We build wet benches and chemical cabinets, and operators shut off single liquid lines by hand at the panel. We need a hand-operated diaphragm valve for 1/2 in plastic tube, either fully open or fully shut.

1. Volume: 5,000 a year.
2. Liquids: HF, HCl, sulphuric acid, ammonia, peroxide and ultrapure water, at 10 to 80 °C and up to 2.5 bar. No metal or rubber may touch the liquid. The air around the valve carries acid fumes.
3. Flow: at least 10 l/min of water at 1 bar drop.
4. Tubes: PFA, 12.7 mm outside and 9.5 mm inside, from opposite sides. Our flares slip 10 mm over a 12.7 mm nose and seal on a 45° cone; the nut thread is 3/4-20 UNEF. Supply the nuts. The tube heights may differ by up to 12 mm.
5. Mounting: in a 20.5 mm panel hole, panel up to 6 mm thick. The panel alone carries the valve, so 130 g at most.
6. Size: 85 mm along the tubes, 35 mm wide and 90 mm high at most, with the handle at rest in either position.
7. Handle: one gloved finger, 20 N at most. It stays open by itself and shows its position at a glance. A 60 N push on its end, open or shut, must do no harm.
8. Duty: ten operations a day for two years between services, tight when shut, with no adjustment as the plastics settle.
9. A leak past the moving seal must show behind the panel and must not reach the operator's hand.
10. Our fitters must be able to change the worn seal from behind the panel with hand tools.
11. Cost: middle of the market. Purity and tightness come first, but we buy in quantity.

The maker is a small precision plastics shop. Tools must be single-cavity and pay back at this volume. Assembly is by hand in a cleanroom, with simple fixtures.

---

## What the liquid and the hand ask for

The acids and the ban on metal and rubber leave fluoropolymers for everything wetted. These creep, so the seat and the diaphragm's rim each need something springy behind them. Three load cases size the valve:

- **Shut at 2.5 bar.** The pressure tries to lift the diaphragm off its seat.
- **Hot, then cold.** A 32 mm PTFE body grows 32 × 130e-6 × 60 = 0.25 mm from 20 to 80 °C, and the clamp must follow it both ways.
- **A 60 N push on the handle's end.** At 22.5 mm from the pivot that is 1,350 Nmm.

Ten operations a day for two years make 7,300 cycles.

## Choices that fix the layout

| Question | Option | At the brief's limits | Result |
|---|---|---|---|
| What shuts it | Screw and handwheel | 2.1 mm of lift at 1 mm pitch takes two turns; position can't be seen | Out |
| | Cam that presses it shut | Rigid, so creep at the seat eats the closing force | Out |
| | Spring shuts, cam lifts | 0.1 mm of creep costs 1.5 N of 73 N | Chosen |
| Port heights | Level | Each bore must slope 4.5 mm in 35, or 7°; an 8 mm drill in a 20 mm long, 9.5 mm spigot tilts only 4° | Out |
| | 9 mm apart | Straight bores, within the 12 mm allowed | Chosen |
| Body | Moulded PFA | Thick solid sections sink beside the seat, which then needs machining anyway | Out |
| | Machined PTFE | No tool; seat and groove cut in one setting | Chosen |
| Clamping | Plain screws | The body's growth is pressed into the PTFE, which is slack when cold | Out |
| | Screws on disc springs | 0.35 mm of travel left for the growth | Chosen |
| Housings | Stainless steel | The bonnet's 9 cm³ would weigh 72 g and not 8 g, for 177 g in all | Out |
| | PP | 113 g in all | Chosen |

The stack is a base, the body and a bonnet, all 30 mm square. The bonnet's M20 x 1 neck passes the panel hole and houses most of the spring. It stands 15.5 mm above the flange, enough for a 6 mm panel and a 4 mm nut.

## Flow over the seat

Liquid enters low, rises through an 8 mm orifice, crosses the seat and leaves through the higher bore. The lift of 2.1 mm opens a ring gap of π × 8 × 2.1 = 53 mm², against 50 mm² in the bore, so neither chokes the other. At 1 bar, if the path costs nine velocity heads, water moves at 4.7 m/s. Over 50 mm² that is 14 l/min.

The seat's land is 1 mm wide, from 8 to 10 mm diameter: 28 mm². The spring has 1.8 mm wire, an 11.2 mm mean diameter and 4.5 working coils, so its rate is 70,000 × 1.8⁴ / (8 × 11.2³ × 4.5) = 14.5 N/mm. Squeezed from 22 to 17 mm it gives 73 N shut, and 103 N open.

Pressure under the whole diaphragm lifts with π/12 × (16.9² + 16.9 × 7 + 7²) × 0.25 = 30 N. That leaves 43 N, or 1.5 MPa on the land, six times the line pressure.

## One PTFE piece that seals and moves

Poppet, web and rim are a single diaphragm, so no joint is wetted between them. The 0.3 mm web arches at 3.5 mm radius and rolls as the poppet rises. Its membrane stress is about 0.25 × 3.5 / 0.3 = 2.9 MPa. A retainer shaped like the open web backs it.

The rim rests on a ledge, with a tongue tight in a groove. On its dry side an O-ring of 2 mm cord is squeezed to 1.5 mm. It keeps some 150 N on the rim as the PTFE creeps, and shuts the dry side off from the screws.

## A cam that lets go when shut

The cam is 11.5 mm across, with its centre 1.25 mm above and 0.7 mm ahead of the pin. Shut, it stands 0.4 mm clear of the neck, so the whole spring loads the seat. Open, it rests on a flat 7.0 mm from the pin. Its high point, at 7.18 mm, has already passed, so the spring holds the lever open.

The eccentricity is 1.43 mm. On a PTFE gland ring (friction 0.12) the friction arm is 0.12 × 5.75 plus 0.3 at the pin, about 1 mm, so the spring can turn the lever until the valve is shut. On bare PP at 0.3 the arm would be 2 mm and the lever would stick. The finger needs at most 103 × 2.43 / 22.5 = 11 N.

## Where a leak goes

The stem's O-ring, squeezed 20%, blocks the way up to the hand. A 1.4 mm vent in the bonnet's side, 1.8 mm below the panel, lets the dry side breathe and shows a leak.

## Pieces and how they are made

| Piece | Material | Process | What it asks of the shape |
|---|---|---|---|
| Body | PTFE | Milled; spigots turned | Straight bores, thread reliefs |
| Diaphragm | PTFE, modified grade | Turned; groove inside the tongue milled | Web left by the last cut |
| Base, retainer | PP | Injection moulded | Base drafted and cored from below; retainer parted at its shoulder |
| Bonnet | PP | Moulded, two side splits for the thread; guide reamed, vent drilled | Cored from below |
| Cam lever | PP | Moulded, pin hole drilled | No seam across the cam |
| Union nuts (2) | PFA | Moulded on an unscrewing core | Ribs along the pull |
| Panel nut | PP | Moulded on an unscrewing core | Draft |
| Stem | PPS, unfilled | Turned, flats milled, eye drilled | Length from shoulder to eye sets the cam's gap |
| Gland ring | PTFE, filled | Turned | Both sides faced |
| Pivot pin | PEEK | Turned, one end knurled | Chamfered ends |
| Spring | Stainless steel 304 | Coiled, ground, PTFE coated | Not solid when open |
| Screw caps (4) | FKM | Pressed in a mould | Bead that strips out |

Single-cavity tools suit 5,000 a year. Bought parts are the two O-rings, four M3 x 45 screws with washers, thirty-six disc springs and four threaded inserts.

## Clamp load that survives heat

Nine disc springs in series sit under each screw head. Two turns of the screw set them to about 109 N, or 436 N in all. The turns count from first touch with the bonnet held down on the body; otherwise squeezing the rim O-ring by 0.5 mm uses up one of them. The shut spring, the rim O-ring and the pressure over the 17.9 mm skirt ask for at most 73 + 150 + 63 = 286 N. At 10 °C the body is 0.04 mm shorter, and PTFE's transition near 19 °C, about 1% in volume, takes another 0.1 mm. After 0.1 mm of set the screws then hold 109 × (1.0 - 0.24) / 1.0 = 83 N each, or some 330 N. Five springs, set by one turn to 99 N, might hold only 99 × (0.50 - 0.24) / 0.50 = 51.5 N each, or 206 N, which is too little. At 80 °C the nine press the PTFE with some 132 N a screw, so the clamp still needs a creep test.

## Assembly order

1. Heat-set the inserts in the bonnet and run on the panel nut.
2. Insert spring and stem from below, and hold the stem up in a fixture.
3. Add O-ring, gland ring and lever from above; press in the pin.
4. Add retainer and rim O-ring, and screw the diaphragm onto the stem.
5. With the lever open, to spare the seat, lower this head on the body.
6. Fit base, washers, disc springs, screws and caps, then the union nuts.

## Check against the brief

- **Volume, 5,000 a year:** not shown yet; the processes suit it, but the hours for machining and hand assembly must be worked out, and the output rate tested.
- **Liquids:** met; only PTFE body and diaphragm are wetted. Coated spring and capped screws face only fumes; a torn web would wet the spring. Fumes reach the spring through the vent, so its coat is still to be tested in them.
- **2.5 bar, 10 to 80 °C, tight:** to be tested; by calculation the clamp holds some 330 N at 10 °C after 0.1 mm of set, against 286 N needed, and 1.5 MPa remains on the seat.
- **10 l/min:** to be tested; estimate 14.
- **Tubes and nuts:** met; ports 9 mm apart in height.
- **Panel:** met; 20 mm neck, and the upright lever, whose corners lie within a 19.5 mm circle about the neck's axis, passes the 20.5 mm hole.
- **Mass:** met, 113 g.
- **Size:** met, 76 x 30 x 79 mm at rest. In mid-swing the lever reaches some 96 mm.
- **Finger force:** met by calculation, 11 N. It stays open, and the lever points to opposite sides when open and shut.
- **60 N push:** missed by calculation at the pivot pin; the rest is to be tested, hot and cold. Without help from the heel, the 6.9 mm stem sees 1,350 / 32.3 = 42 MPa, close to PVDF's yield of about 50 at room temperature and too much for it at 80 °C. Unfilled PPS bears about 90 cold and some 60 at 80 °C. PEEK is as strong, but concentrated sulphuric acid from a torn web dissolves it. PPS withstands the acids; hot peroxide ages it, so a soak is still to be tested. The fork's back bears some 4 mm below the pin, which puts about 340 N on the 3 mm PEEK pin as well. The soft PP cheeks hardly keep its ends from tilting, so with the load spread along the stem's eye the pin bends under 340 × 6.9 / 8 = 293 Nmm, or 111 MPa, above PEEK's yield of about 100, so a thicker or stronger pin must be drawn before the test. The heel stands 0.9 mm clear, so it shares the load only once the lever has tipped another 7°. 
- **Two years without adjustment:** missed at the tube nuts, which need retightening after the first hot cycle; the rest is to be tested. The web's flex life is the main doubt, with strain estimated near 9%; the clamp load after creep is the next. A slack nut can let hot acid out, so the first hot cycle after fitting, and after each service, must run on water, with the nuts retightened before acid enters. Does the buyer accept that, or must we develop a nut that follows the flare by a spring?
- **Leak shows behind the panel:** met by layout, but a leak wets the spring before it reaches the vent.
- **Service:** met; undo the tubes, draw four caps and screws, lower the body and unscrew the diaphragm.
- **Cost:** not costed; the price per valve and the tools' payback at 5,000 a year have to be reckoned before release.

Two points stay open. The cam's gap gives the shut lever some 26° of free swing. And near full lift, friction can hold a lever that was let go halfway; the spring shuts the valve surely only from under four fifths of the stroke. The brief wants it fully open or fully shut, so we must ask the buyer whether this may stay, or else add a spring that flips the lever.

The model that follows has plain union nuts, with no spring to follow the flare. I won't release it until the pin is changed, the open tests are passed, the hours and costs are worked out, and the nuts and the lever are settled with the buyer.

design.py (build123d, millimetres) builds the pieces and their assembly, and ends with product, the parts list, where each made piece names the folder of its shop programs. Its other words: bodies: what moves as one, the first standing still; joins: how the copies of a body hold; joints: a tree, each at 0 in the pose drawn; after: joints that move first; holds_by: the pair that keeps a setting, or hand, or load; flexible: thin and springy; stops: copies that meet at the end of a range; followers: pushed along until they touch; springs: their two ends; order: each copy with the way it comes from, and how far; show: about six seconds of the product at work; comes_out: pulls right out; bends: pressed aside as the other moves; yearly: how many are made in a year; spec: the ratings, loads, sizes and flows of such a product.

FILE: design.py
"""Manual toggle diaphragm valve for 1/2 in flared PFA tube. A spring shuts it; half a turn of the cam lever opens it."""
from math import radians, tan

from build123d import *


# The stack: base, body, bonnet
WIDTH, BEVEL = 30, 1
BASE_H, BODY_H, FLANGE_H, NECK_H = 9.3, 32, 10.5, 15.5
BONNET_H = FLANGE_H + NECK_H
WALL, RIB, ROOT = 2, 1.2, 0.5  # of the mouldings
DRAFT = 0.5  # degrees
SLOPE = tan(radians(DRAFT))

# Ports: flare fitting for 1/2 in tube, thread 3/4-20 UNEF. Heights from the body's underside, lengths from its middle
INLET_Z, OUTLET_Z = 10.5, 19.5  # A runs in under the seat, B leaves from above it
TUBE_D, TUBE_BORE = 12.7, 9.5
PORT_THREAD, PORT_PITCH = 19.05, 1.27
RELIEF_D, THREAD_START = 17.2, 17
THREAD_END, THREAD_LEAD = 25, 0.9
NOSE_END, NOSE_LEAD = 35, 1.2  # takes a flare 10 deep, and seals on its 45 degree cone

# Union nut
NUT_D, NUT_TIP_D, NUT_HOLE = 23.4, 22.4, TUBE_D + 0.2
NUT_START, NUT_L, NUT_EDGE = 18.5, 19.5, 1.5
NUT_RIBS, NUT_RIB_D, NUT_RIB_L, NUT_OVER_RIBS = 8, 2, 18.6, 24.4
NUT_THREAD_L = 9
FLARE_D, FLARE_L, PINCH_L = 16.2, 15.5, 1.6  # room for the flared tube, and the 45 degree cone that presses it on the nose

# Neck, M20 x 1 for a panel hole of 20.5, its nut, and the vent
NECK_D, NECK_PITCH, NECK_EDGE = 20, 1, 0.6
RING_D, RING_H, RING_GAP, RING_EDGE = 25, 4, 1, 0.4
VENT_D, VENT_Z = 1.4, 8.7

# Lever. The cam's centre lies above and ahead of the pin, so it passes dead centre before its flat lands on the gland ring
LEVER_W, LEVER_L, PADDLE_T = 13.5, 22.5, 7
HEEL_L, CAM_D, CAM_THROW, CAM_AHEAD = 7.5, 11.5, 2.5, 0.7
CAM_R, CAM_UP = CAM_D / 2, CAM_THROW / 2
FORK_W = 7.2
HEEL_RISE = 0.8  # keeps the heel off the neck, so that a push on the shut paddle presses the poppet down and doesn't prise it up
HOLLOW_X, HOLLOW_L, HOLLOW_W, HOLLOW_H = -14, 11.5, 8, 4  # under the paddle
PIN_D, PIN_GRIP, PIN_EDGE = 3, 0.05, 0.3
KNURL_L = 2.8  # on the end of the pin that goes in last
DROOP = 2  # degrees under level at which the unloaded lever lies on its stop when shut
CAM_GAP = 0.4  # shut, the cam stands clear of the gland ring, so that the whole spring loads the seat
STROKE = CAM_THROW - CAM_GAP
SWING = 180 + DROOP
LIP_LEAN = DROOP * (CAM_R - CAM_UP) / CAM_D  # the fork's back meets the stem at both ends of the swing

# Clamp screws from below, with their wells, inserts and caps
SCREW_SQUARE, SCREW_D, SCREW_L, SCREW_HOLE = 21, 3, 45, 3.4
HEAD_D, HEAD_KEY = 5.5, 2.5
WASHER_BORE, WASHER_D, WASHER_T = 3.2, 7, 0.5
WELL_D, WELL_H = 7.3, BASE_H - WALL
INSERT_D, INSERT_L, INSERT_HOLE_L = 4, 6, 8.5  # the hole's diameter; the insert's knurl is 4.5
CAP_H, CAP_T, BEAD_D, BEAD_Z, BEAD_RAMP = 3.2, 0.7, 7.7, 1.7, 0.9

# Nine disc springs in series under each head, set by two turns of the screw. They follow the body's growth and creep:
# some 109 N a screw, 93 at 5 C and 136 at 90 C. Their number is odd, so that an inner edge bears on the narrower head
DISCS, DISC_D, DISC_T, DISC_FREE, DISC_FITTED = 9, 6, 0.3, 0.45, 0.339
WASHER_Z = WELL_H - WASHER_T
HEAD_Z = WASHER_Z - DISCS * DISC_FITTED

# Inside the body, heights from its underside
ORIFICE, OUTLET_END = 8, 6
CHAMBER_D, FLOOR_Z = 18, 16
SEAT_D, SEAT_Z, SEAT_LAND = 11, 17, 1
RIM_D, LEDGE_Z = 23, 29
GROOVE_W, GROOVE_H = 1.3, 1.7
LEAD_IN = 0.3  # on the edges that the tongue and the O-rings pass

# Diaphragm, heights from its sealing face
TIP_D, TIP_H = 6, 2
POPPET_D, POPPET_H = 10.5, 2
WAIST_D, WAIST_Z = 7, 4.5
WEB_T, WEB_R, WEB_DROP = 0.3, 3.5, 2
SKIRT_D, SKIRT_T = CHAMBER_D - 0.1, 0.5
RIM_H, TONGUE_H, TONGUE_GRIP = 1.5, 1.5, 0.04  # the tongue is tight on both flanks and clear of the groove's floor
TONGUE_D, TONGUE_BORE = RIM_D + 2 * TONGUE_GRIP, RIM_D - 2 * (GROOVE_W + TONGUE_GRIP)
RIM_Z = LEDGE_Z - SEAT_Z
RIM_TOP, WEB_Z = RIM_Z + RIM_H, RIM_Z - TONGUE_H
HUB_Z = WEB_Z - WEB_DROP
DISH_D, DISH_Z = SKIRT_D - 2 * SKIRT_T, WEB_Z + WEB_T
TAP_L, TAP_DRILL, TAP_DRILL_L = 7.1, 3.3, 8.2

# Rim O-ring, on the dry side, squeezed 25% by the bonnet. It keeps some 150 N (2 MPa) between rim and ledge as they creep,
# and shuts the dry side off from the screws
RIM_CORD = 2
RIM_GAP = BODY_H - LEDGE_Z - RIM_H

# Inside the bonnet, heights from its underside
REGISTER_D, REGISTER_H = 18, 1.6
KEY_W, KEY_H = 14.3, 6.6
SPRING_ROOM_D, ROOF_Z = 14, 21
BOSS_D, BOSS_H = 9, 2  # centres the spring, at both its ends
GUIDE_D, GUIDE_CORE = 7, 6.4
POCKET_H = FLANGE_H - 3.5

# Retainer
RETAINER_PLAY, RETAINER_BORE = 0.2, 7.3
RETAINER_D, RETAINER_H = REGISTER_D - RETAINER_PLAY, 3
RETAINER_WALL, RETAINER_FLOOR = 1.5, 1
BACKING_D, BACKING_RISE, BACKING_R = 9.6, 1.5, 0.8  # its underside has the shape of the open web
BREATHER_D, BREATHER_R = 1.2, 5.6

# Spring, 73 N shut and 103 N open
SPRING_D, SPRING_WIRE, SPRING_COILS = 13, 1.8, 4.5
SPRING_FREE, SPRING_L = 22, 17

# Stem O-ring, squeezed 20%: what leaks past the web leaves by the vent behind the panel, and not at the hand
ORING_BORE, ORING_CORD = 6.5, 1.5
GLAND_D, GLAND_W = 9.3, 2

# Gland ring, flush in the neck's top. The cam slides on its PTFE with a friction arm of 1 against an eccentricity of 1.4,
# so the spring shuts the valve from any lift under four fifths of the stroke
RECESS_D, GLAND_RING_D, GLAND_RING_BORE, GLAND_RING_T = 15.2, 15, 7.2, 1.5
RECESS_Z = BONNET_H - GLAND_RING_T
GLAND_Z = RECESS_Z - GLAND_W

# Heights in the product, valve shut
BONNET_Z = BASE_H + BODY_H
NECK_TOP = BONNET_Z + BONNET_H
PIN_Z = NECK_TOP + CAM_GAP + CAM_R - CAM_UP
STEM_Z = BASE_H + SEAT_Z + HUB_Z
ORING_Z = BONNET_Z + GLAND_Z + GLAND_W / 2
SPRING_Z = BONNET_Z + ROOF_Z - SPRING_L
RING_Z = BONNET_Z + FLANGE_H + RING_GAP
LIFT_STOP = BONNET_Z + KEY_H - SPRING_Z

# Stem, heights from the shoulder that bears on the diaphragm
STEM_D, FOOT_EDGE, EYE_D = GUIDE_D - 0.1, 0.2, 3.1
COLLAR_D, COLLAR_T, COLLAR_FLATS = 16.5, 2, KEY_W - 0.3
STUD_D, STUD_PITCH, STUD_L, STUD_LEAD = 4, 0.7, 6, 0.5
STUD_RELIEF_D, STUD_RELIEF_L = 3.1, 1
COLLAR_TOP, EYE_Z = SPRING_Z - STEM_Z, PIN_Z - STEM_Z
STEM_L = EYE_Z + STEM_D / 2

UP = (Align.CENTER, Align.CENTER, Align.MIN)
DOWN = (Align.CENTER, Align.CENTER, Align.MAX)
CORNERS = [(i * SCREW_SQUARE / 2, j * SCREW_SQUARE / 2) for i, j in ((-1, -1), (1, -1), (1, 1), (-1, 1))]
PORTS = [(-1, INLET_Z), (1, OUTLET_Z)]


def square():
    """The bevelled outline that base, body and bonnet share."""
    with BuildSketch() as outline:
        Rectangle(WIDTH, WIDTH)
        chamfer(outline.vertices(), BEVEL)
    return outline.sketch


def turned(*points):
    """A solid of revolution about Z from (diameter, z) points."""
    with BuildPart() as solid:
        with BuildSketch(Plane.XZ):
            Polygon(*[(d / 2, z) for d, z in points], align=None)
        revolve(axis=Axis.Z)
    return solid.part


def pocket(length, width, depth):
    """What a mould's core takes out from below: drafted, with round corners."""
    with BuildPart() as core:
        with BuildSketch():
            RectangleRounded(length, width, 1.6 * ROOT)
        extrude(amount=depth, taper=DRAFT)
        fillet(core.edges().group_by(Axis.Z)[-1], ROOT)
    return core.part


def drill_point(d, angle=118):
    return d / 2 / tan(radians(angle / 2))


def make_body():
    face = WIDTH / 2
    spigot = turned((0, face), (RELIEF_D, face), (RELIEF_D, THREAD_START), (PORT_THREAD, THREAD_START),
                    (PORT_THREAD, THREAD_END - THREAD_LEAD), (PORT_THREAD - 2 * THREAD_LEAD, THREAD_END), (TUBE_D, THREAD_END),
                    (TUBE_D, NOSE_END - NOSE_LEAD), (TUBE_D - 2 * NOSE_LEAD, NOSE_END), (0, NOSE_END))
    with BuildPart() as body:
        extrude(square(), BODY_H)
        with Locations((0, 0, LEDGE_Z)):
            Cylinder(RIM_D / 2, BODY_H, align=UP, mode=Mode.SUBTRACT)
        chamfer(body.edges(Select.LAST).sort_by(Axis.Z)[-1], LEAD_IN)
        with BuildSketch(Plane.XY.offset(LEDGE_Z)):  # groove for the diaphragm's tongue
            Circle(RIM_D / 2)
            Circle(RIM_D / 2 - GROOVE_W, mode=Mode.SUBTRACT)
        extrude(amount=-GROOVE_H, mode=Mode.SUBTRACT)
        with Locations((0, 0, FLOOR_Z)):  # chamber and ring seat
            Cylinder(CHAMBER_D / 2, BODY_H, align=UP, mode=Mode.SUBTRACT)
            Cylinder(SEAT_D / 2, SEAT_Z - FLOOR_Z, align=UP)
        chamfer(body.edges(Select.LAST).sort_by(Axis.Z)[-1], (SEAT_D - ORIFICE) / 2 - SEAT_LAND)
        with Locations((0, 0, INLET_Z)):  # riser, with a round elbow
            Cylinder(ORIFICE / 2, BODY_H, align=UP, mode=Mode.SUBTRACT)
            Sphere(ORIFICE / 2, mode=Mode.SUBTRACT)
        for (side, z), end in zip(PORTS, (0, OUTLET_END)):
            with Locations(Plane((0, 0, z), z_dir=(side, 0, 0))):
                add(spigot)
                add(turned((0, end), (ORIFICE, end), (ORIFICE, face - drill_point(TUBE_BORE - ORIFICE)), (TUBE_BORE, face),
                           (TUBE_BORE, NOSE_END), (0, NOSE_END)), mode=Mode.SUBTRACT)
        with Locations(*CORNERS):
            Hole(SCREW_HOLE / 2)
    return body.part


def make_base():
    cell = SCREW_SQUARE - WELL_D - 2 * RIB
    side = (WIDTH - cell) / 2 - RIB - WALL
    with BuildPart() as base:
        extrude(square(), BASE_H, taper=DRAFT)
        add(pocket(cell, cell, BASE_H - WALL), mode=Mode.SUBTRACT)  # cored between bosses and ribs
        with PolarLocations((cell + side) / 2 + RIB, 4):
            add(pocket(side, cell, BASE_H - WALL), mode=Mode.SUBTRACT)
        with Locations(*CORNERS):
            Cone(WELL_D / 2, WELL_D / 2 - SLOPE * WELL_H, WELL_H, align=UP, mode=Mode.SUBTRACT)
            Hole(SCREW_HOLE / 2)
    return base.part


def make_bonnet(drilled=True):
    with BuildPart() as bonnet:
        extrude(square(), FLANGE_H, taper=DRAFT)
        Cylinder(NECK_D / 2, BONNET_H, align=UP)
        chamfer(bonnet.edges().sort_by(Axis.Z)[-1], NECK_EDGE)
        add(turned((0, 0), (SPRING_ROOM_D, 0), (SPRING_ROOM_D - 2 * SLOPE * ROOF_Z, ROOF_Z), (BOSS_D, ROOF_Z), (BOSS_D, ROOF_Z - BOSS_H),
                   (GUIDE_CORE, ROOF_Z - BOSS_H), (GUIDE_CORE - 0.1, GLAND_Z), (0, GLAND_Z)), mode=Mode.SUBTRACT)  # spring room and cored stem guide
        add(turned((0, GLAND_Z), (GLAND_D, GLAND_Z), (GLAND_D, RECESS_Z - LEAD_IN), (GLAND_D + LEAD_IN, RECESS_Z), (RECESS_D, RECESS_Z),
                   (RECESS_D, BONNET_H), (0, BONNET_H)), mode=Mode.SUBTRACT)  # O-ring gland and the gland ring's recess
        with BuildSketch():  # flats key the stem's collar; the step above it limits the lift
            Circle(REGISTER_D / 2)
            Rectangle(KEY_W, 2 * REGISTER_D, mode=Mode.INTERSECT)
        extrude(amount=KEY_H, taper=DRAFT, mode=Mode.SUBTRACT)
        Cylinder(REGISTER_D / 2, REGISTER_H, align=UP, mode=Mode.SUBTRACT)
        with PolarLocations((WIDTH + REGISTER_D) / 4, 4):  # cored between the inserts
            add(pocket((WIDTH - REGISTER_D) / 2 - 2 * WALL, SCREW_SQUARE - INSERT_D - 2 * WALL, POCKET_H), mode=Mode.SUBTRACT)
        with Locations(*CORNERS):
            Cone(INSERT_D / 2 + SLOPE, INSERT_D / 2 - SLOPE * (INSERT_HOLE_L - 1), INSERT_HOLE_L, align=UP, mode=Mode.SUBTRACT)
        if drilled:
            Hole(GUIDE_D / 2)
            with Locations(Plane((0, 0, VENT_Z), z_dir=(-1, 0, 0))):  # vent and leak tell-tale
                Cylinder(VENT_D / 2, WIDTH, align=UP, mode=Mode.SUBTRACT)
    return bonnet.part


def make_panel_nut():
    with BuildPart() as nut:
        Cone(RING_D / 2, RING_D / 2 - SLOPE * RING_H, RING_H, align=UP)
        chamfer(nut.edges().sort_by(Axis.Z)[-1], RING_EDGE)
        Hole(NECK_D / 2)
    return nut.part


def make_union_nut():
    with BuildPart() as nut:
        Cone(NUT_D / 2, NUT_TIP_D / 2, NUT_L, align=UP)
        fillet(nut.edges().sort_by(Axis.Z)[-1], NUT_EDGE)
        with BuildSketch():  # grip ribs
            with PolarLocations((NUT_OVER_RIBS - NUT_RIB_D) / 2, NUT_RIBS, 180 / NUT_RIBS):
                Circle(NUT_RIB_D / 2)
        extrude(amount=NUT_RIB_L, taper=DRAFT)
        add(turned((0, 0), (PORT_THREAD, 0), (PORT_THREAD, NUT_THREAD_L), (FLARE_D + 0.2, NUT_THREAD_L), (FLARE_D, FLARE_L),
                   (NUT_HOLE + 0.1, FLARE_L + PINCH_L), (NUT_HOLE, NUT_L), (0, NUT_L)), mode=Mode.SUBTRACT)
    return nut.part


def fork():
    """The room between the lever's cheeks. Its round back swings over the stem's ball end, and cradles the stem at both stops."""
    back = Plane.XY * Location((-STEM_D / 2, 0, CAM_UP + CAM_R), (0, LIP_LEAN, 0))
    with BuildPart() as room:
        with BuildSketch(back):
            with Locations((FORK_W / 2, 0)):
                Circle(FORK_W / 2)
                Trapezoid(FORK_W + 2 * CAM_D * SLOPE, CAM_D, 90 - DRAFT, rotation=90, align=(Align.CENTER, Align.MAX))
        extrude(amount=2 * CAM_D, both=True)
    return room.part


def make_lever(drilled=True):
    """The origin is the pin's axis; the paddle points to -X."""
    heel = -HEEL_L - CAM_AHEAD
    with BuildPart() as lever:
        with BuildSketch(Plane.XZ) as profile:
            with Locations((CAM_AHEAD, CAM_UP)):
                Circle(CAM_R)
                Polygon((0, CAM_R), (heel, CAM_R), (heel, HEEL_RISE - CAM_R), (0, -CAM_R), align=None)
                Rectangle(LEVER_L + CAM_AHEAD, PADDLE_T, align=(Align.MAX, Align.CENTER))
            fillet(profile.vertices().sort_by_distance((-HEEL_L, CAM_UP))[:2], ROOT)
        extrude(amount=LEVER_W / 2)
        draft(lever.faces().filter_by(Plane.XZ, reverse=True), Plane.XZ, DRAFT)
        mirror(about=Plane.XZ)
        add(fork(), mode=Mode.SUBTRACT)
        with Locations((HOLLOW_X, 0, CAM_UP - PADDLE_T / 2)):  # paddle cored from below
            add(pocket(HOLLOW_L, HOLLOW_W, HOLLOW_H), mode=Mode.SUBTRACT)
        if drilled:
            with Locations(Plane.XZ):
                Hole(PIN_D / 2)
    return lever.part


def make_pin():
    with BuildPart() as pin:
        Cylinder((PIN_D + PIN_GRIP) / 2, LEVER_W)
        chamfer(pin.edges().filter_by(GeomType.CIRCLE), PIN_EDGE)
    return pin.part


def make_stem():
    under = COLLAR_TOP - COLLAR_T
    with BuildPart() as stem:
        add(turned((0, -STUD_L), (STUD_D - 2 * STUD_LEAD, -STUD_L), (STUD_D, STUD_LEAD - STUD_L), (STUD_D, 0),
                   (WAIST_D - 2 * FOOT_EDGE, 0), (WAIST_D, FOOT_EDGE), (WAIST_D, under), (COLLAR_D, under),
                   (COLLAR_D, COLLAR_TOP), (BOSS_D, COLLAR_TOP), (BOSS_D, COLLAR_TOP + BOSS_H), (STEM_D, COLLAR_TOP + BOSS_H),
                   (STEM_D, EYE_Z), (0, EYE_Z)))
        with Locations((0, 0, EYE_Z)):
            Sphere(STEM_D / 2, arc_size1=0, align=UP)
        with BuildSketch(Plane.XZ):  # round-bottomed thread relief
            with Locations((STUD_RELIEF_D / 2, 0)):
                SlotOverall(WAIST_D, STUD_RELIEF_L, align=(Align.MIN, Align.MAX))
        revolve(axis=Axis.Z, mode=Mode.SUBTRACT)
        Box(COLLAR_FLATS, 2 * COLLAR_D, 3 * STEM_L, mode=Mode.INTERSECT)
        with Locations(Plane((0, 0, EYE_Z), z_dir=(0, 1, 0))):
            Hole(EYE_D / 2)
    return stem.part


def make_diaphragm():
    """Poppet, web, rim and tongue in one. The web arches out of the poppet's waist, and rolls over as the poppet rises."""
    head, waist, skirt, dish, tongue, outer = (d / 2 for d in (POPPET_D, WAIST_D, SKIRT_D, DISH_D, TONGUE_BORE, TONGUE_D))
    wet, dry, knee = (waist, WEB_Z), (waist - WEB_T, DISH_Z), (dish, DISH_Z)
    with BuildPart() as diaphragm:
        with BuildSketch(Plane.XZ) as section:
            Polygon((0, -TIP_H), (TIP_D / 2, 0), (head, 0), (head, POPPET_H), (waist, WAIST_Z), wet, (skirt, WEB_Z), (skirt, RIM_Z),
                    (tongue, RIM_Z), (tongue, WEB_Z), (outer, WEB_Z), (outer, RIM_TOP), (dish, RIM_TOP), knee, dry,
                    (waist - WEB_T, WAIST_Z), (0, WAIST_Z), align=None)
            for corner, radius in ((wet, WEB_R), (dry, WEB_R + WEB_T), (knee, ROOT)):
                fillet(section.vertices().sort_by_distance(corner)[0], radius)
            for edge in (skirt, tongue, outer):
                chamfer(section.vertices().sort_by_distance((edge, WEB_Z))[0], LEAD_IN)
            Polygon((0, 0), (waist - WEB_T, 0), (waist - WEB_T / 2, WEB_Z - WEB_R), (waist + WEB_T / 2, HUB_Z), (0, HUB_Z), align=None)  # hub
        revolve(axis=Axis.Z)
        with Locations((0, 0, HUB_Z)):  # tapped M4 for the stem's stud
            add(turned((0, 0), (STUD_D, 0), (STUD_D, -TAP_L), (TAP_DRILL, -TAP_L), (TAP_DRILL, -TAP_DRILL_L),
                       (0, -TAP_DRILL_L - drill_point(TAP_DRILL))), mode=Mode.SUBTRACT)
    return diaphragm.part


def make_retainer():
    """Backs the web, walls in the rim's O-ring, guides the stem and centres the bonnet. The origin is on the diaphragm's rim."""
    nose, web = DISH_D - RETAINER_PLAY, DISH_Z - RIM_TOP
    hollow = RETAINER_D - 2 * RETAINER_WALL
    with BuildPart() as retainer:
        add(turned((RETAINER_BORE, web + BACKING_RISE), (BACKING_D, web + BACKING_RISE), (nose - 2 * ROOT, web), (nose, web + ROOT),
                   (nose, 0), (RETAINER_D, 0), (RETAINER_D, RETAINER_H), (hollow, RETAINER_H), (hollow, RETAINER_FLOOR),
                   (RETAINER_BORE, RETAINER_FLOOR)))
        fillet(retainer.edges().sort_by(Axis.Z)[0], BACKING_R)
        with PolarLocations(BREATHER_R, 2):
            Hole(BREATHER_D / 2)
    return retainer.part


def make_cap():
    """A rubber thimble that keeps fumes from a screw and its springs; its bead is squeezed 18% between head and well."""
    with BuildPart() as cap:
        add(turned((0, 0), (WELL_D, 0), (WELL_D, BEAD_Z - BEAD_RAMP), (BEAD_D, BEAD_Z), (WELL_D, BEAD_Z + BEAD_RAMP),
                   (WELL_D - 2 * LEAD_IN, CAP_H), (HEAD_D, CAP_H), (HEAD_D, CAP_T), (0, CAP_T)))
    return cap.part


def make_gland_ring():
    """Closes the O-ring's gland and is the cam's thrust washer; the lever keeps it in."""
    with BuildPart() as ring:
        Cylinder(GLAND_RING_D / 2, GLAND_RING_T, align=UP)
        Hole(GLAND_RING_BORE / 2)
    return ring.part


def make_spring():
    with BuildPart() as spring:
        Cylinder(SPRING_D / 2, SPRING_L, align=UP)
        Hole(SPRING_D / 2 - SPRING_WIRE)
    return spring.part


def make_o_ring(bore=ORING_BORE, cord=ORING_CORD):
    with BuildPart() as ring:
        Torus((bore + cord) / 2, cord / 2)
    return ring.part


def make_screw():
    with BuildPart() as screw:  # ISO 4762
        Cylinder(HEAD_D / 2, SCREW_D, align=UP)
        with BuildSketch(Plane.XY.offset(SCREW_D)):
            RegularPolygon(HEAD_KEY / 2, 6, major_radius=False)
        extrude(amount=-SCREW_D / 2, mode=Mode.SUBTRACT)
        Cylinder(SCREW_D / 2, SCREW_L, align=DOWN)
    return screw.part


def make_disc_spring():
    """At its free height, about its middle, the outer edge up."""
    top = DISC_FREE / 2
    return turned((WASHER_BORE, -top), (DISC_D, top - DISC_T), (DISC_D, top), (WASHER_BORE, DISC_T - top))


def make_washer():
    with BuildPart() as washer:
        Cylinder(WASHER_D / 2, WASHER_T, align=UP)
        Hole(WASHER_BORE / 2)
    return washer.part


def make_insert():
    with BuildPart() as insert:
        Cylinder(INSERT_D / 2, INSERT_L, align=DOWN)
        Hole(SCREW_D / 2)
    return insert.part


if __name__ == "__main__":
    union_nut, screw, washer, insert, cap = make_union_nut(), make_screw(), make_washer(), make_insert(), make_cap()
    disc = make_disc_spring()
    assembly = Compound(children=[
        Location((0, 0, BASE_H)) * make_body(),  # Body-1
        Location((0, 0, 0)) * make_base(),  # Base-1
        Location((0, 0, BONNET_Z)) * make_bonnet(),  # Bonnet-1
        Location((0, 0, BASE_H + SEAT_Z)) * make_diaphragm(),  # Diaphragm-1
        Location((0, 0, BONNET_Z - RIM_GAP)) * make_retainer(),  # Retainer-1
        Location((0, 0, BONNET_Z - RIM_GAP / 2)) * make_o_ring(RIM_D - 2 * RIM_CORD, RIM_CORD),  # Rim O-ring-1
        Location((0, 0, STEM_Z)) * make_stem(),  # Stem-1
        Location((0, 0, SPRING_Z)) * make_spring(),  # Spring-1
        Location((0, 0, BONNET_Z + RECESS_Z)) * make_gland_ring(),  # Gland ring-1
        Location((0, 0, ORING_Z)) * make_o_ring(),  # O-ring-1
        Location((0, 0, PIN_Z), (0, -DROOP, 0)) * make_lever(),  # Cam lever-1
        Location((0, 0, PIN_Z), (-90, 0, 0)) * make_pin(),  # Pivot pin-1
        Location((0, 0, RING_Z)) * make_panel_nut(),  # Panel nut-1
        *[Location((side * NUT_START, 0, BASE_H + z), (0, side * 90, 0)) * union_nut for side, z in PORTS],  # Union nut
        *[Location((x, y, BONNET_Z), (180, 0, 0)) * insert for x, y in CORNERS],  # Insert
        *[Location((x, y, WASHER_Z)) * washer for x, y in CORNERS],  # Washer
        *[Location((x, y, WASHER_Z - (n + 0.5) * DISC_FITTED), (180 * n, 0, 0)) * disc for n in range(DISCS) for x, y in CORNERS],  # Disc spring
        *[Location((x, y, HEAD_Z), (180, 0, 0)) * screw for x, y in CORNERS],  # Screw
        *[Location((x, y, HEAD_Z - SCREW_D - CAP_T)) * cap for x, y in CORNERS],  # Screw cap
    ])


def four(name, layer=0):
    return [f"{name}-{4 * layer + n}" for n in range(1, 5)]


ABOVE, BELOW = [0, 0, 1], [0, 0, -1]
PORT_A, PORT_B = ([side * NOSE_END, 0, BASE_H + z] for side, z in PORTS)
NUT_TURNS = [360 * mm / PORT_PITCH for mm in (THREAD_END - NUT_START - NUT_THREAD_L, THREAD_END - NUT_START)]

product = {
    "name": "Manual toggle diaphragm valve",
    "yearly": 5000,
    "pieces": {
        "Body": {"folder": "body", "material": "PTFE", "finish": "#f4f5f5 plastic", "threads": [
            {"male": True, "d": PORT_THREAD, "pitch": PORT_PITCH, "from": [side * THREAD_END, 0, z], "to": [side * THREAD_START, 0, z]} for side, z in PORTS]},
        "Base": {"folder": "base", "material": "PP", "finish": "#c3cacd plastic"},
        "Bonnet": {"folder": "bonnet", "material": "PP", "finish": "#c9d1d6 plastic", "threads": [
            {"male": True, "d": NECK_D, "pitch": NECK_PITCH, "from": [0, 0, BONNET_H], "to": [0, 0, FLANGE_H]}]},
        # modified PTFE, for flex life; only the web is flexible, poppet and rim are stiff
        "Diaphragm": {"folder": "diaphragm", "material": "PTFE", "finish": "#f4f5f5 plastic", "flexible": True, "threads": [
            {"male": False, "d": STUD_D, "pitch": STUD_PITCH, "from": [0, 0, HUB_Z], "to": [0, 0, HUB_Z - TAP_L]}]},
        "Retainer": {"folder": "retainer", "material": "PP", "finish": "#c9d1d6 plastic"},
        "Gland ring": {"folder": "gland_ring", "material": "PTFE", "finish": "#dde2e4 plastic"},  # a filled bearing grade
        "Stem": {"folder": "stem", "material": "PPS", "finish": "#d8cdb4 plastic", "threads": [
            {"male": True, "d": STUD_D, "pitch": STUD_PITCH, "from": [0, 0, -STUD_L], "to": [0, 0, -STUD_RELIEF_L]}]},
        "Spring": {"folder": "spring", "material": "stainless steel 304", "finish": "dark grey paint"},  # a PTFE coat
        "Cam lever": {"folder": "lever", "material": "PP", "finish": "#d6dde2 plastic"},
        "Pivot pin": {"folder": "pin", "material": "PEEK", "finish": "#b39c86 plastic"},
        "Panel nut": {"folder": "panel_nut", "material": "PP", "finish": "#e2e6e9 plastic", "threads": [
            {"male": False, "d": NECK_D, "pitch": NECK_PITCH, "from": [0, 0, 0], "to": [0, 0, RING_H]}]},
        "Union nut": {"folder": "union_nut", "material": "PFA", "finish": "#e6ebef plastic", "threads": [
            {"male": False, "d": PORT_THREAD, "pitch": PORT_PITCH, "from": [0, 0, 0], "to": [0, 0, NUT_THREAD_L]}]},
        "Screw cap": {"folder": "cap", "material": "rubber FKM", "finish": "black rubber"},
        "O-ring": {"bought": "ORING 6.5x1.5", "material": "rubber FKM"},
        "Rim O-ring": {"bought": "ORING 19x2", "material": "rubber FKM"},
        "Screw": {"bought": "ISO4762 M3x45", "material": "stainless steel 304", "finish": "stainless steel"},
        "Washer": {"bought": "ISO7089 M3", "material": "stainless steel 304", "finish": "stainless steel"},
        "Disc spring": {"bought": "disc spring 6 x 3.2 x 0.3, 110 N", "material": "stainless spring steel 301", "finish": "stainless steel",
                        "grams": 0.05, "flexible": True},
        "Insert": {"bought": "INSERT M3x6", "material": "stainless steel 303", "finish": "stainless steel"},
    },
    "bodies": {
        "housing": ["Body-1"],
        "stem": ["Stem-1", "Diaphragm-1"],  # only the poppet rides with the stem; the rim stays clamped in the housing
        "lever": ["Cam lever-1", "Pivot pin-1"],
        "nut A": ["Union nut-1"],
        "nut B": ["Union nut-2"],
        "panel nut": ["Panel nut-1"],
    },
    "joins": [
        ["Pivot pin-1", "Cam lever-1", "press"],  # tight in both cheeks, knurled in one
        *[[copy, "Bonnet-1", "press"] for copy in four("Insert")],  # heat-set: the plastic melts into their knurl
        *[[copy, "Base-1", "press"] for copy in four("Screw cap")],  # held by the squeezed bead; picked out for service
    ],
    "joints": [
        {"name": "lift", "type": "slide", "on": "housing", "moves": "stem", "at": [0, 0, STEM_Z], "axis": ABOVE,
         "range": [0, LIFT_STOP]},  # the cam uses STROKE of it; the rest is overtravel
        # open, the spring holds the cam past centre on its flat; shut, the lever lies unloaded on its stop
        {"name": "flip", "type": "hinge", "on": "stem", "moves": "lever", "at": [0, 0, PIN_Z], "axis": [0, 1, 0],
         "range": [0, SWING], "holds_by": ["Cam lever-1", "Gland ring-1"]},
        {"name": "port A", "type": "screw", "on": "housing", "moves": "nut A", "at": PORT_A, "axis": [-1, 0, 0],
         "pitch": PORT_PITCH, "range": NUT_TURNS, "comes_out": True},
        {"name": "port B", "type": "screw", "on": "housing", "moves": "nut B", "at": PORT_B, "axis": [1, 0, 0],
         "pitch": PORT_PITCH, "range": NUT_TURNS, "comes_out": True},
        {"name": "panel", "type": "screw", "on": "housing", "moves": "panel nut", "at": [0, 0, RING_Z], "axis": ABOVE,
         "pitch": NECK_PITCH, "range": [360 * mm / NECK_PITCH for mm in (-RING_GAP, NECK_TOP - RING_Z)], "after": {"flip": 90}, "comes_out": True},
    ],
    "followers": [{"joint": "lift", "between": ["Cam lever-1", "Gland ring-1"], "toward": -1}],
    "stops": [
        {"joint": "lift", "at": 0, "between": ["Diaphragm-1", "Body-1"]},
        {"joint": "lift", "at": LIFT_STOP, "between": ["Stem-1", "Bonnet-1"]},
        {"joint": "flip", "at": 0, "between": ["Cam lever-1", "Stem-1"]},
        {"joint": "flip", "at": SWING, "between": ["Cam lever-1", "Stem-1"]},
    ],
    "bends": [["Diaphragm-1", "Retainer-1"]],
    "springs": [{"copy": "Spring-1", "from": ["stem", [0, 0, SPRING_Z]], "to": ["housing", [0, 0, SPRING_Z + SPRING_L]]}],
    "order": [
        {"put": ["Body-1"]},
        {"group": "head", "steps": [
            {"put": ["Bonnet-1"]},
            {"put": four("Insert"), "from": BELOW, "travel": 10},
            {"put": ["Panel nut-1"], "from": ABOVE, "travel": 20},
            {"put": ["Spring-1"], "from": BELOW, "travel": 30},
            {"put": ["Stem-1"], "from": BELOW, "travel": 45},  # a fixture holds it up against the spring until the pin is in
            {"put": ["O-ring-1"], "from": ABOVE, "travel": 15},
            {"put": ["Gland ring-1"], "from": ABOVE, "travel": 15},
            {"put": ["Cam lever-1"], "from": ABOVE, "travel": 15},
            {"put": ["Pivot pin-1"], "from": [0, -1, 0], "travel": 20},
            {"put": ["Retainer-1"], "from": BELOW, "travel": 20},
            {"put": ["Rim O-ring-1"], "from": BELOW, "travel": 20},
            {"put": ["Diaphragm-1"], "from": BELOW, "travel": 15},  # turned by its poppet, to 0.05 Nm
        ]},
        {"put": ["@head"], "from": ABOVE, "travel": 25},  # the lever is open until the screws are tight, to spare the seat
        {"put": ["Base-1"], "from": BELOW, "travel": 10},
        {"put": four("Washer"), "from": BELOW, "travel": 10},
        *[{"put": four("Disc spring", layer), "from": BELOW, "travel": 10} for layer in range(DISCS)],
        {"put": four("Screw"), "from": BELOW, "travel": 55},
        {"put": four("Screw cap"), "from": BELOW, "travel": 8},
        {"put": ["Union nut-1"], "from": [-1, 0, 0], "travel": 20},
        {"put": ["Union nut-2"], "from": [1, 0, 0], "travel": 20},
    ],
    "show": [{"move": {"flip": SWING}, "seconds": 2.5}, {"move": {"flip": SWING}, "seconds": 1}, {"move": {"flip": 0}, "seconds": 2.5}],
    "spec": {
        # the ports are 1/2 in flare fittings, named by their thread
        "mates": [["Body-1", "3/4-20", PORT_A, [-1, 0, 0]], ["Body-1", "3/4-20", PORT_B, [1, 0, 0]], ["Bonnet-1", "M20x1"]],
        "wetted": ["Body-1", "Diaphragm-1"], "meets": ["HF", "HCl", "H2SO4", "NH4OH", "H2O2", "ultrapure water"],
        "bar": 3, "range_c": [5, 90], "size": [76, 30, 79], "grams": 113,
        "flows": [{"of": "acid", "bar": 3, "in": [1 - NOSE_END, 0, PORT_A[2]], "out": [NOSE_END - 1, 0, PORT_B[2]],
                   "open": {"flip": SWING, "lift": STROKE}, "shut": {"flip": 0, "lift": 0}, "bore": ORIFICE}],  # at the seat, a ring gap of the same area
        "work": [{"drive": "flip", "by": "finger", "out": "lift", "travel": STROKE}],
        "loads": [{"in": "Body-1", "bar": 3}, {"joint": "flip", "newtons": 100}],
    },
}
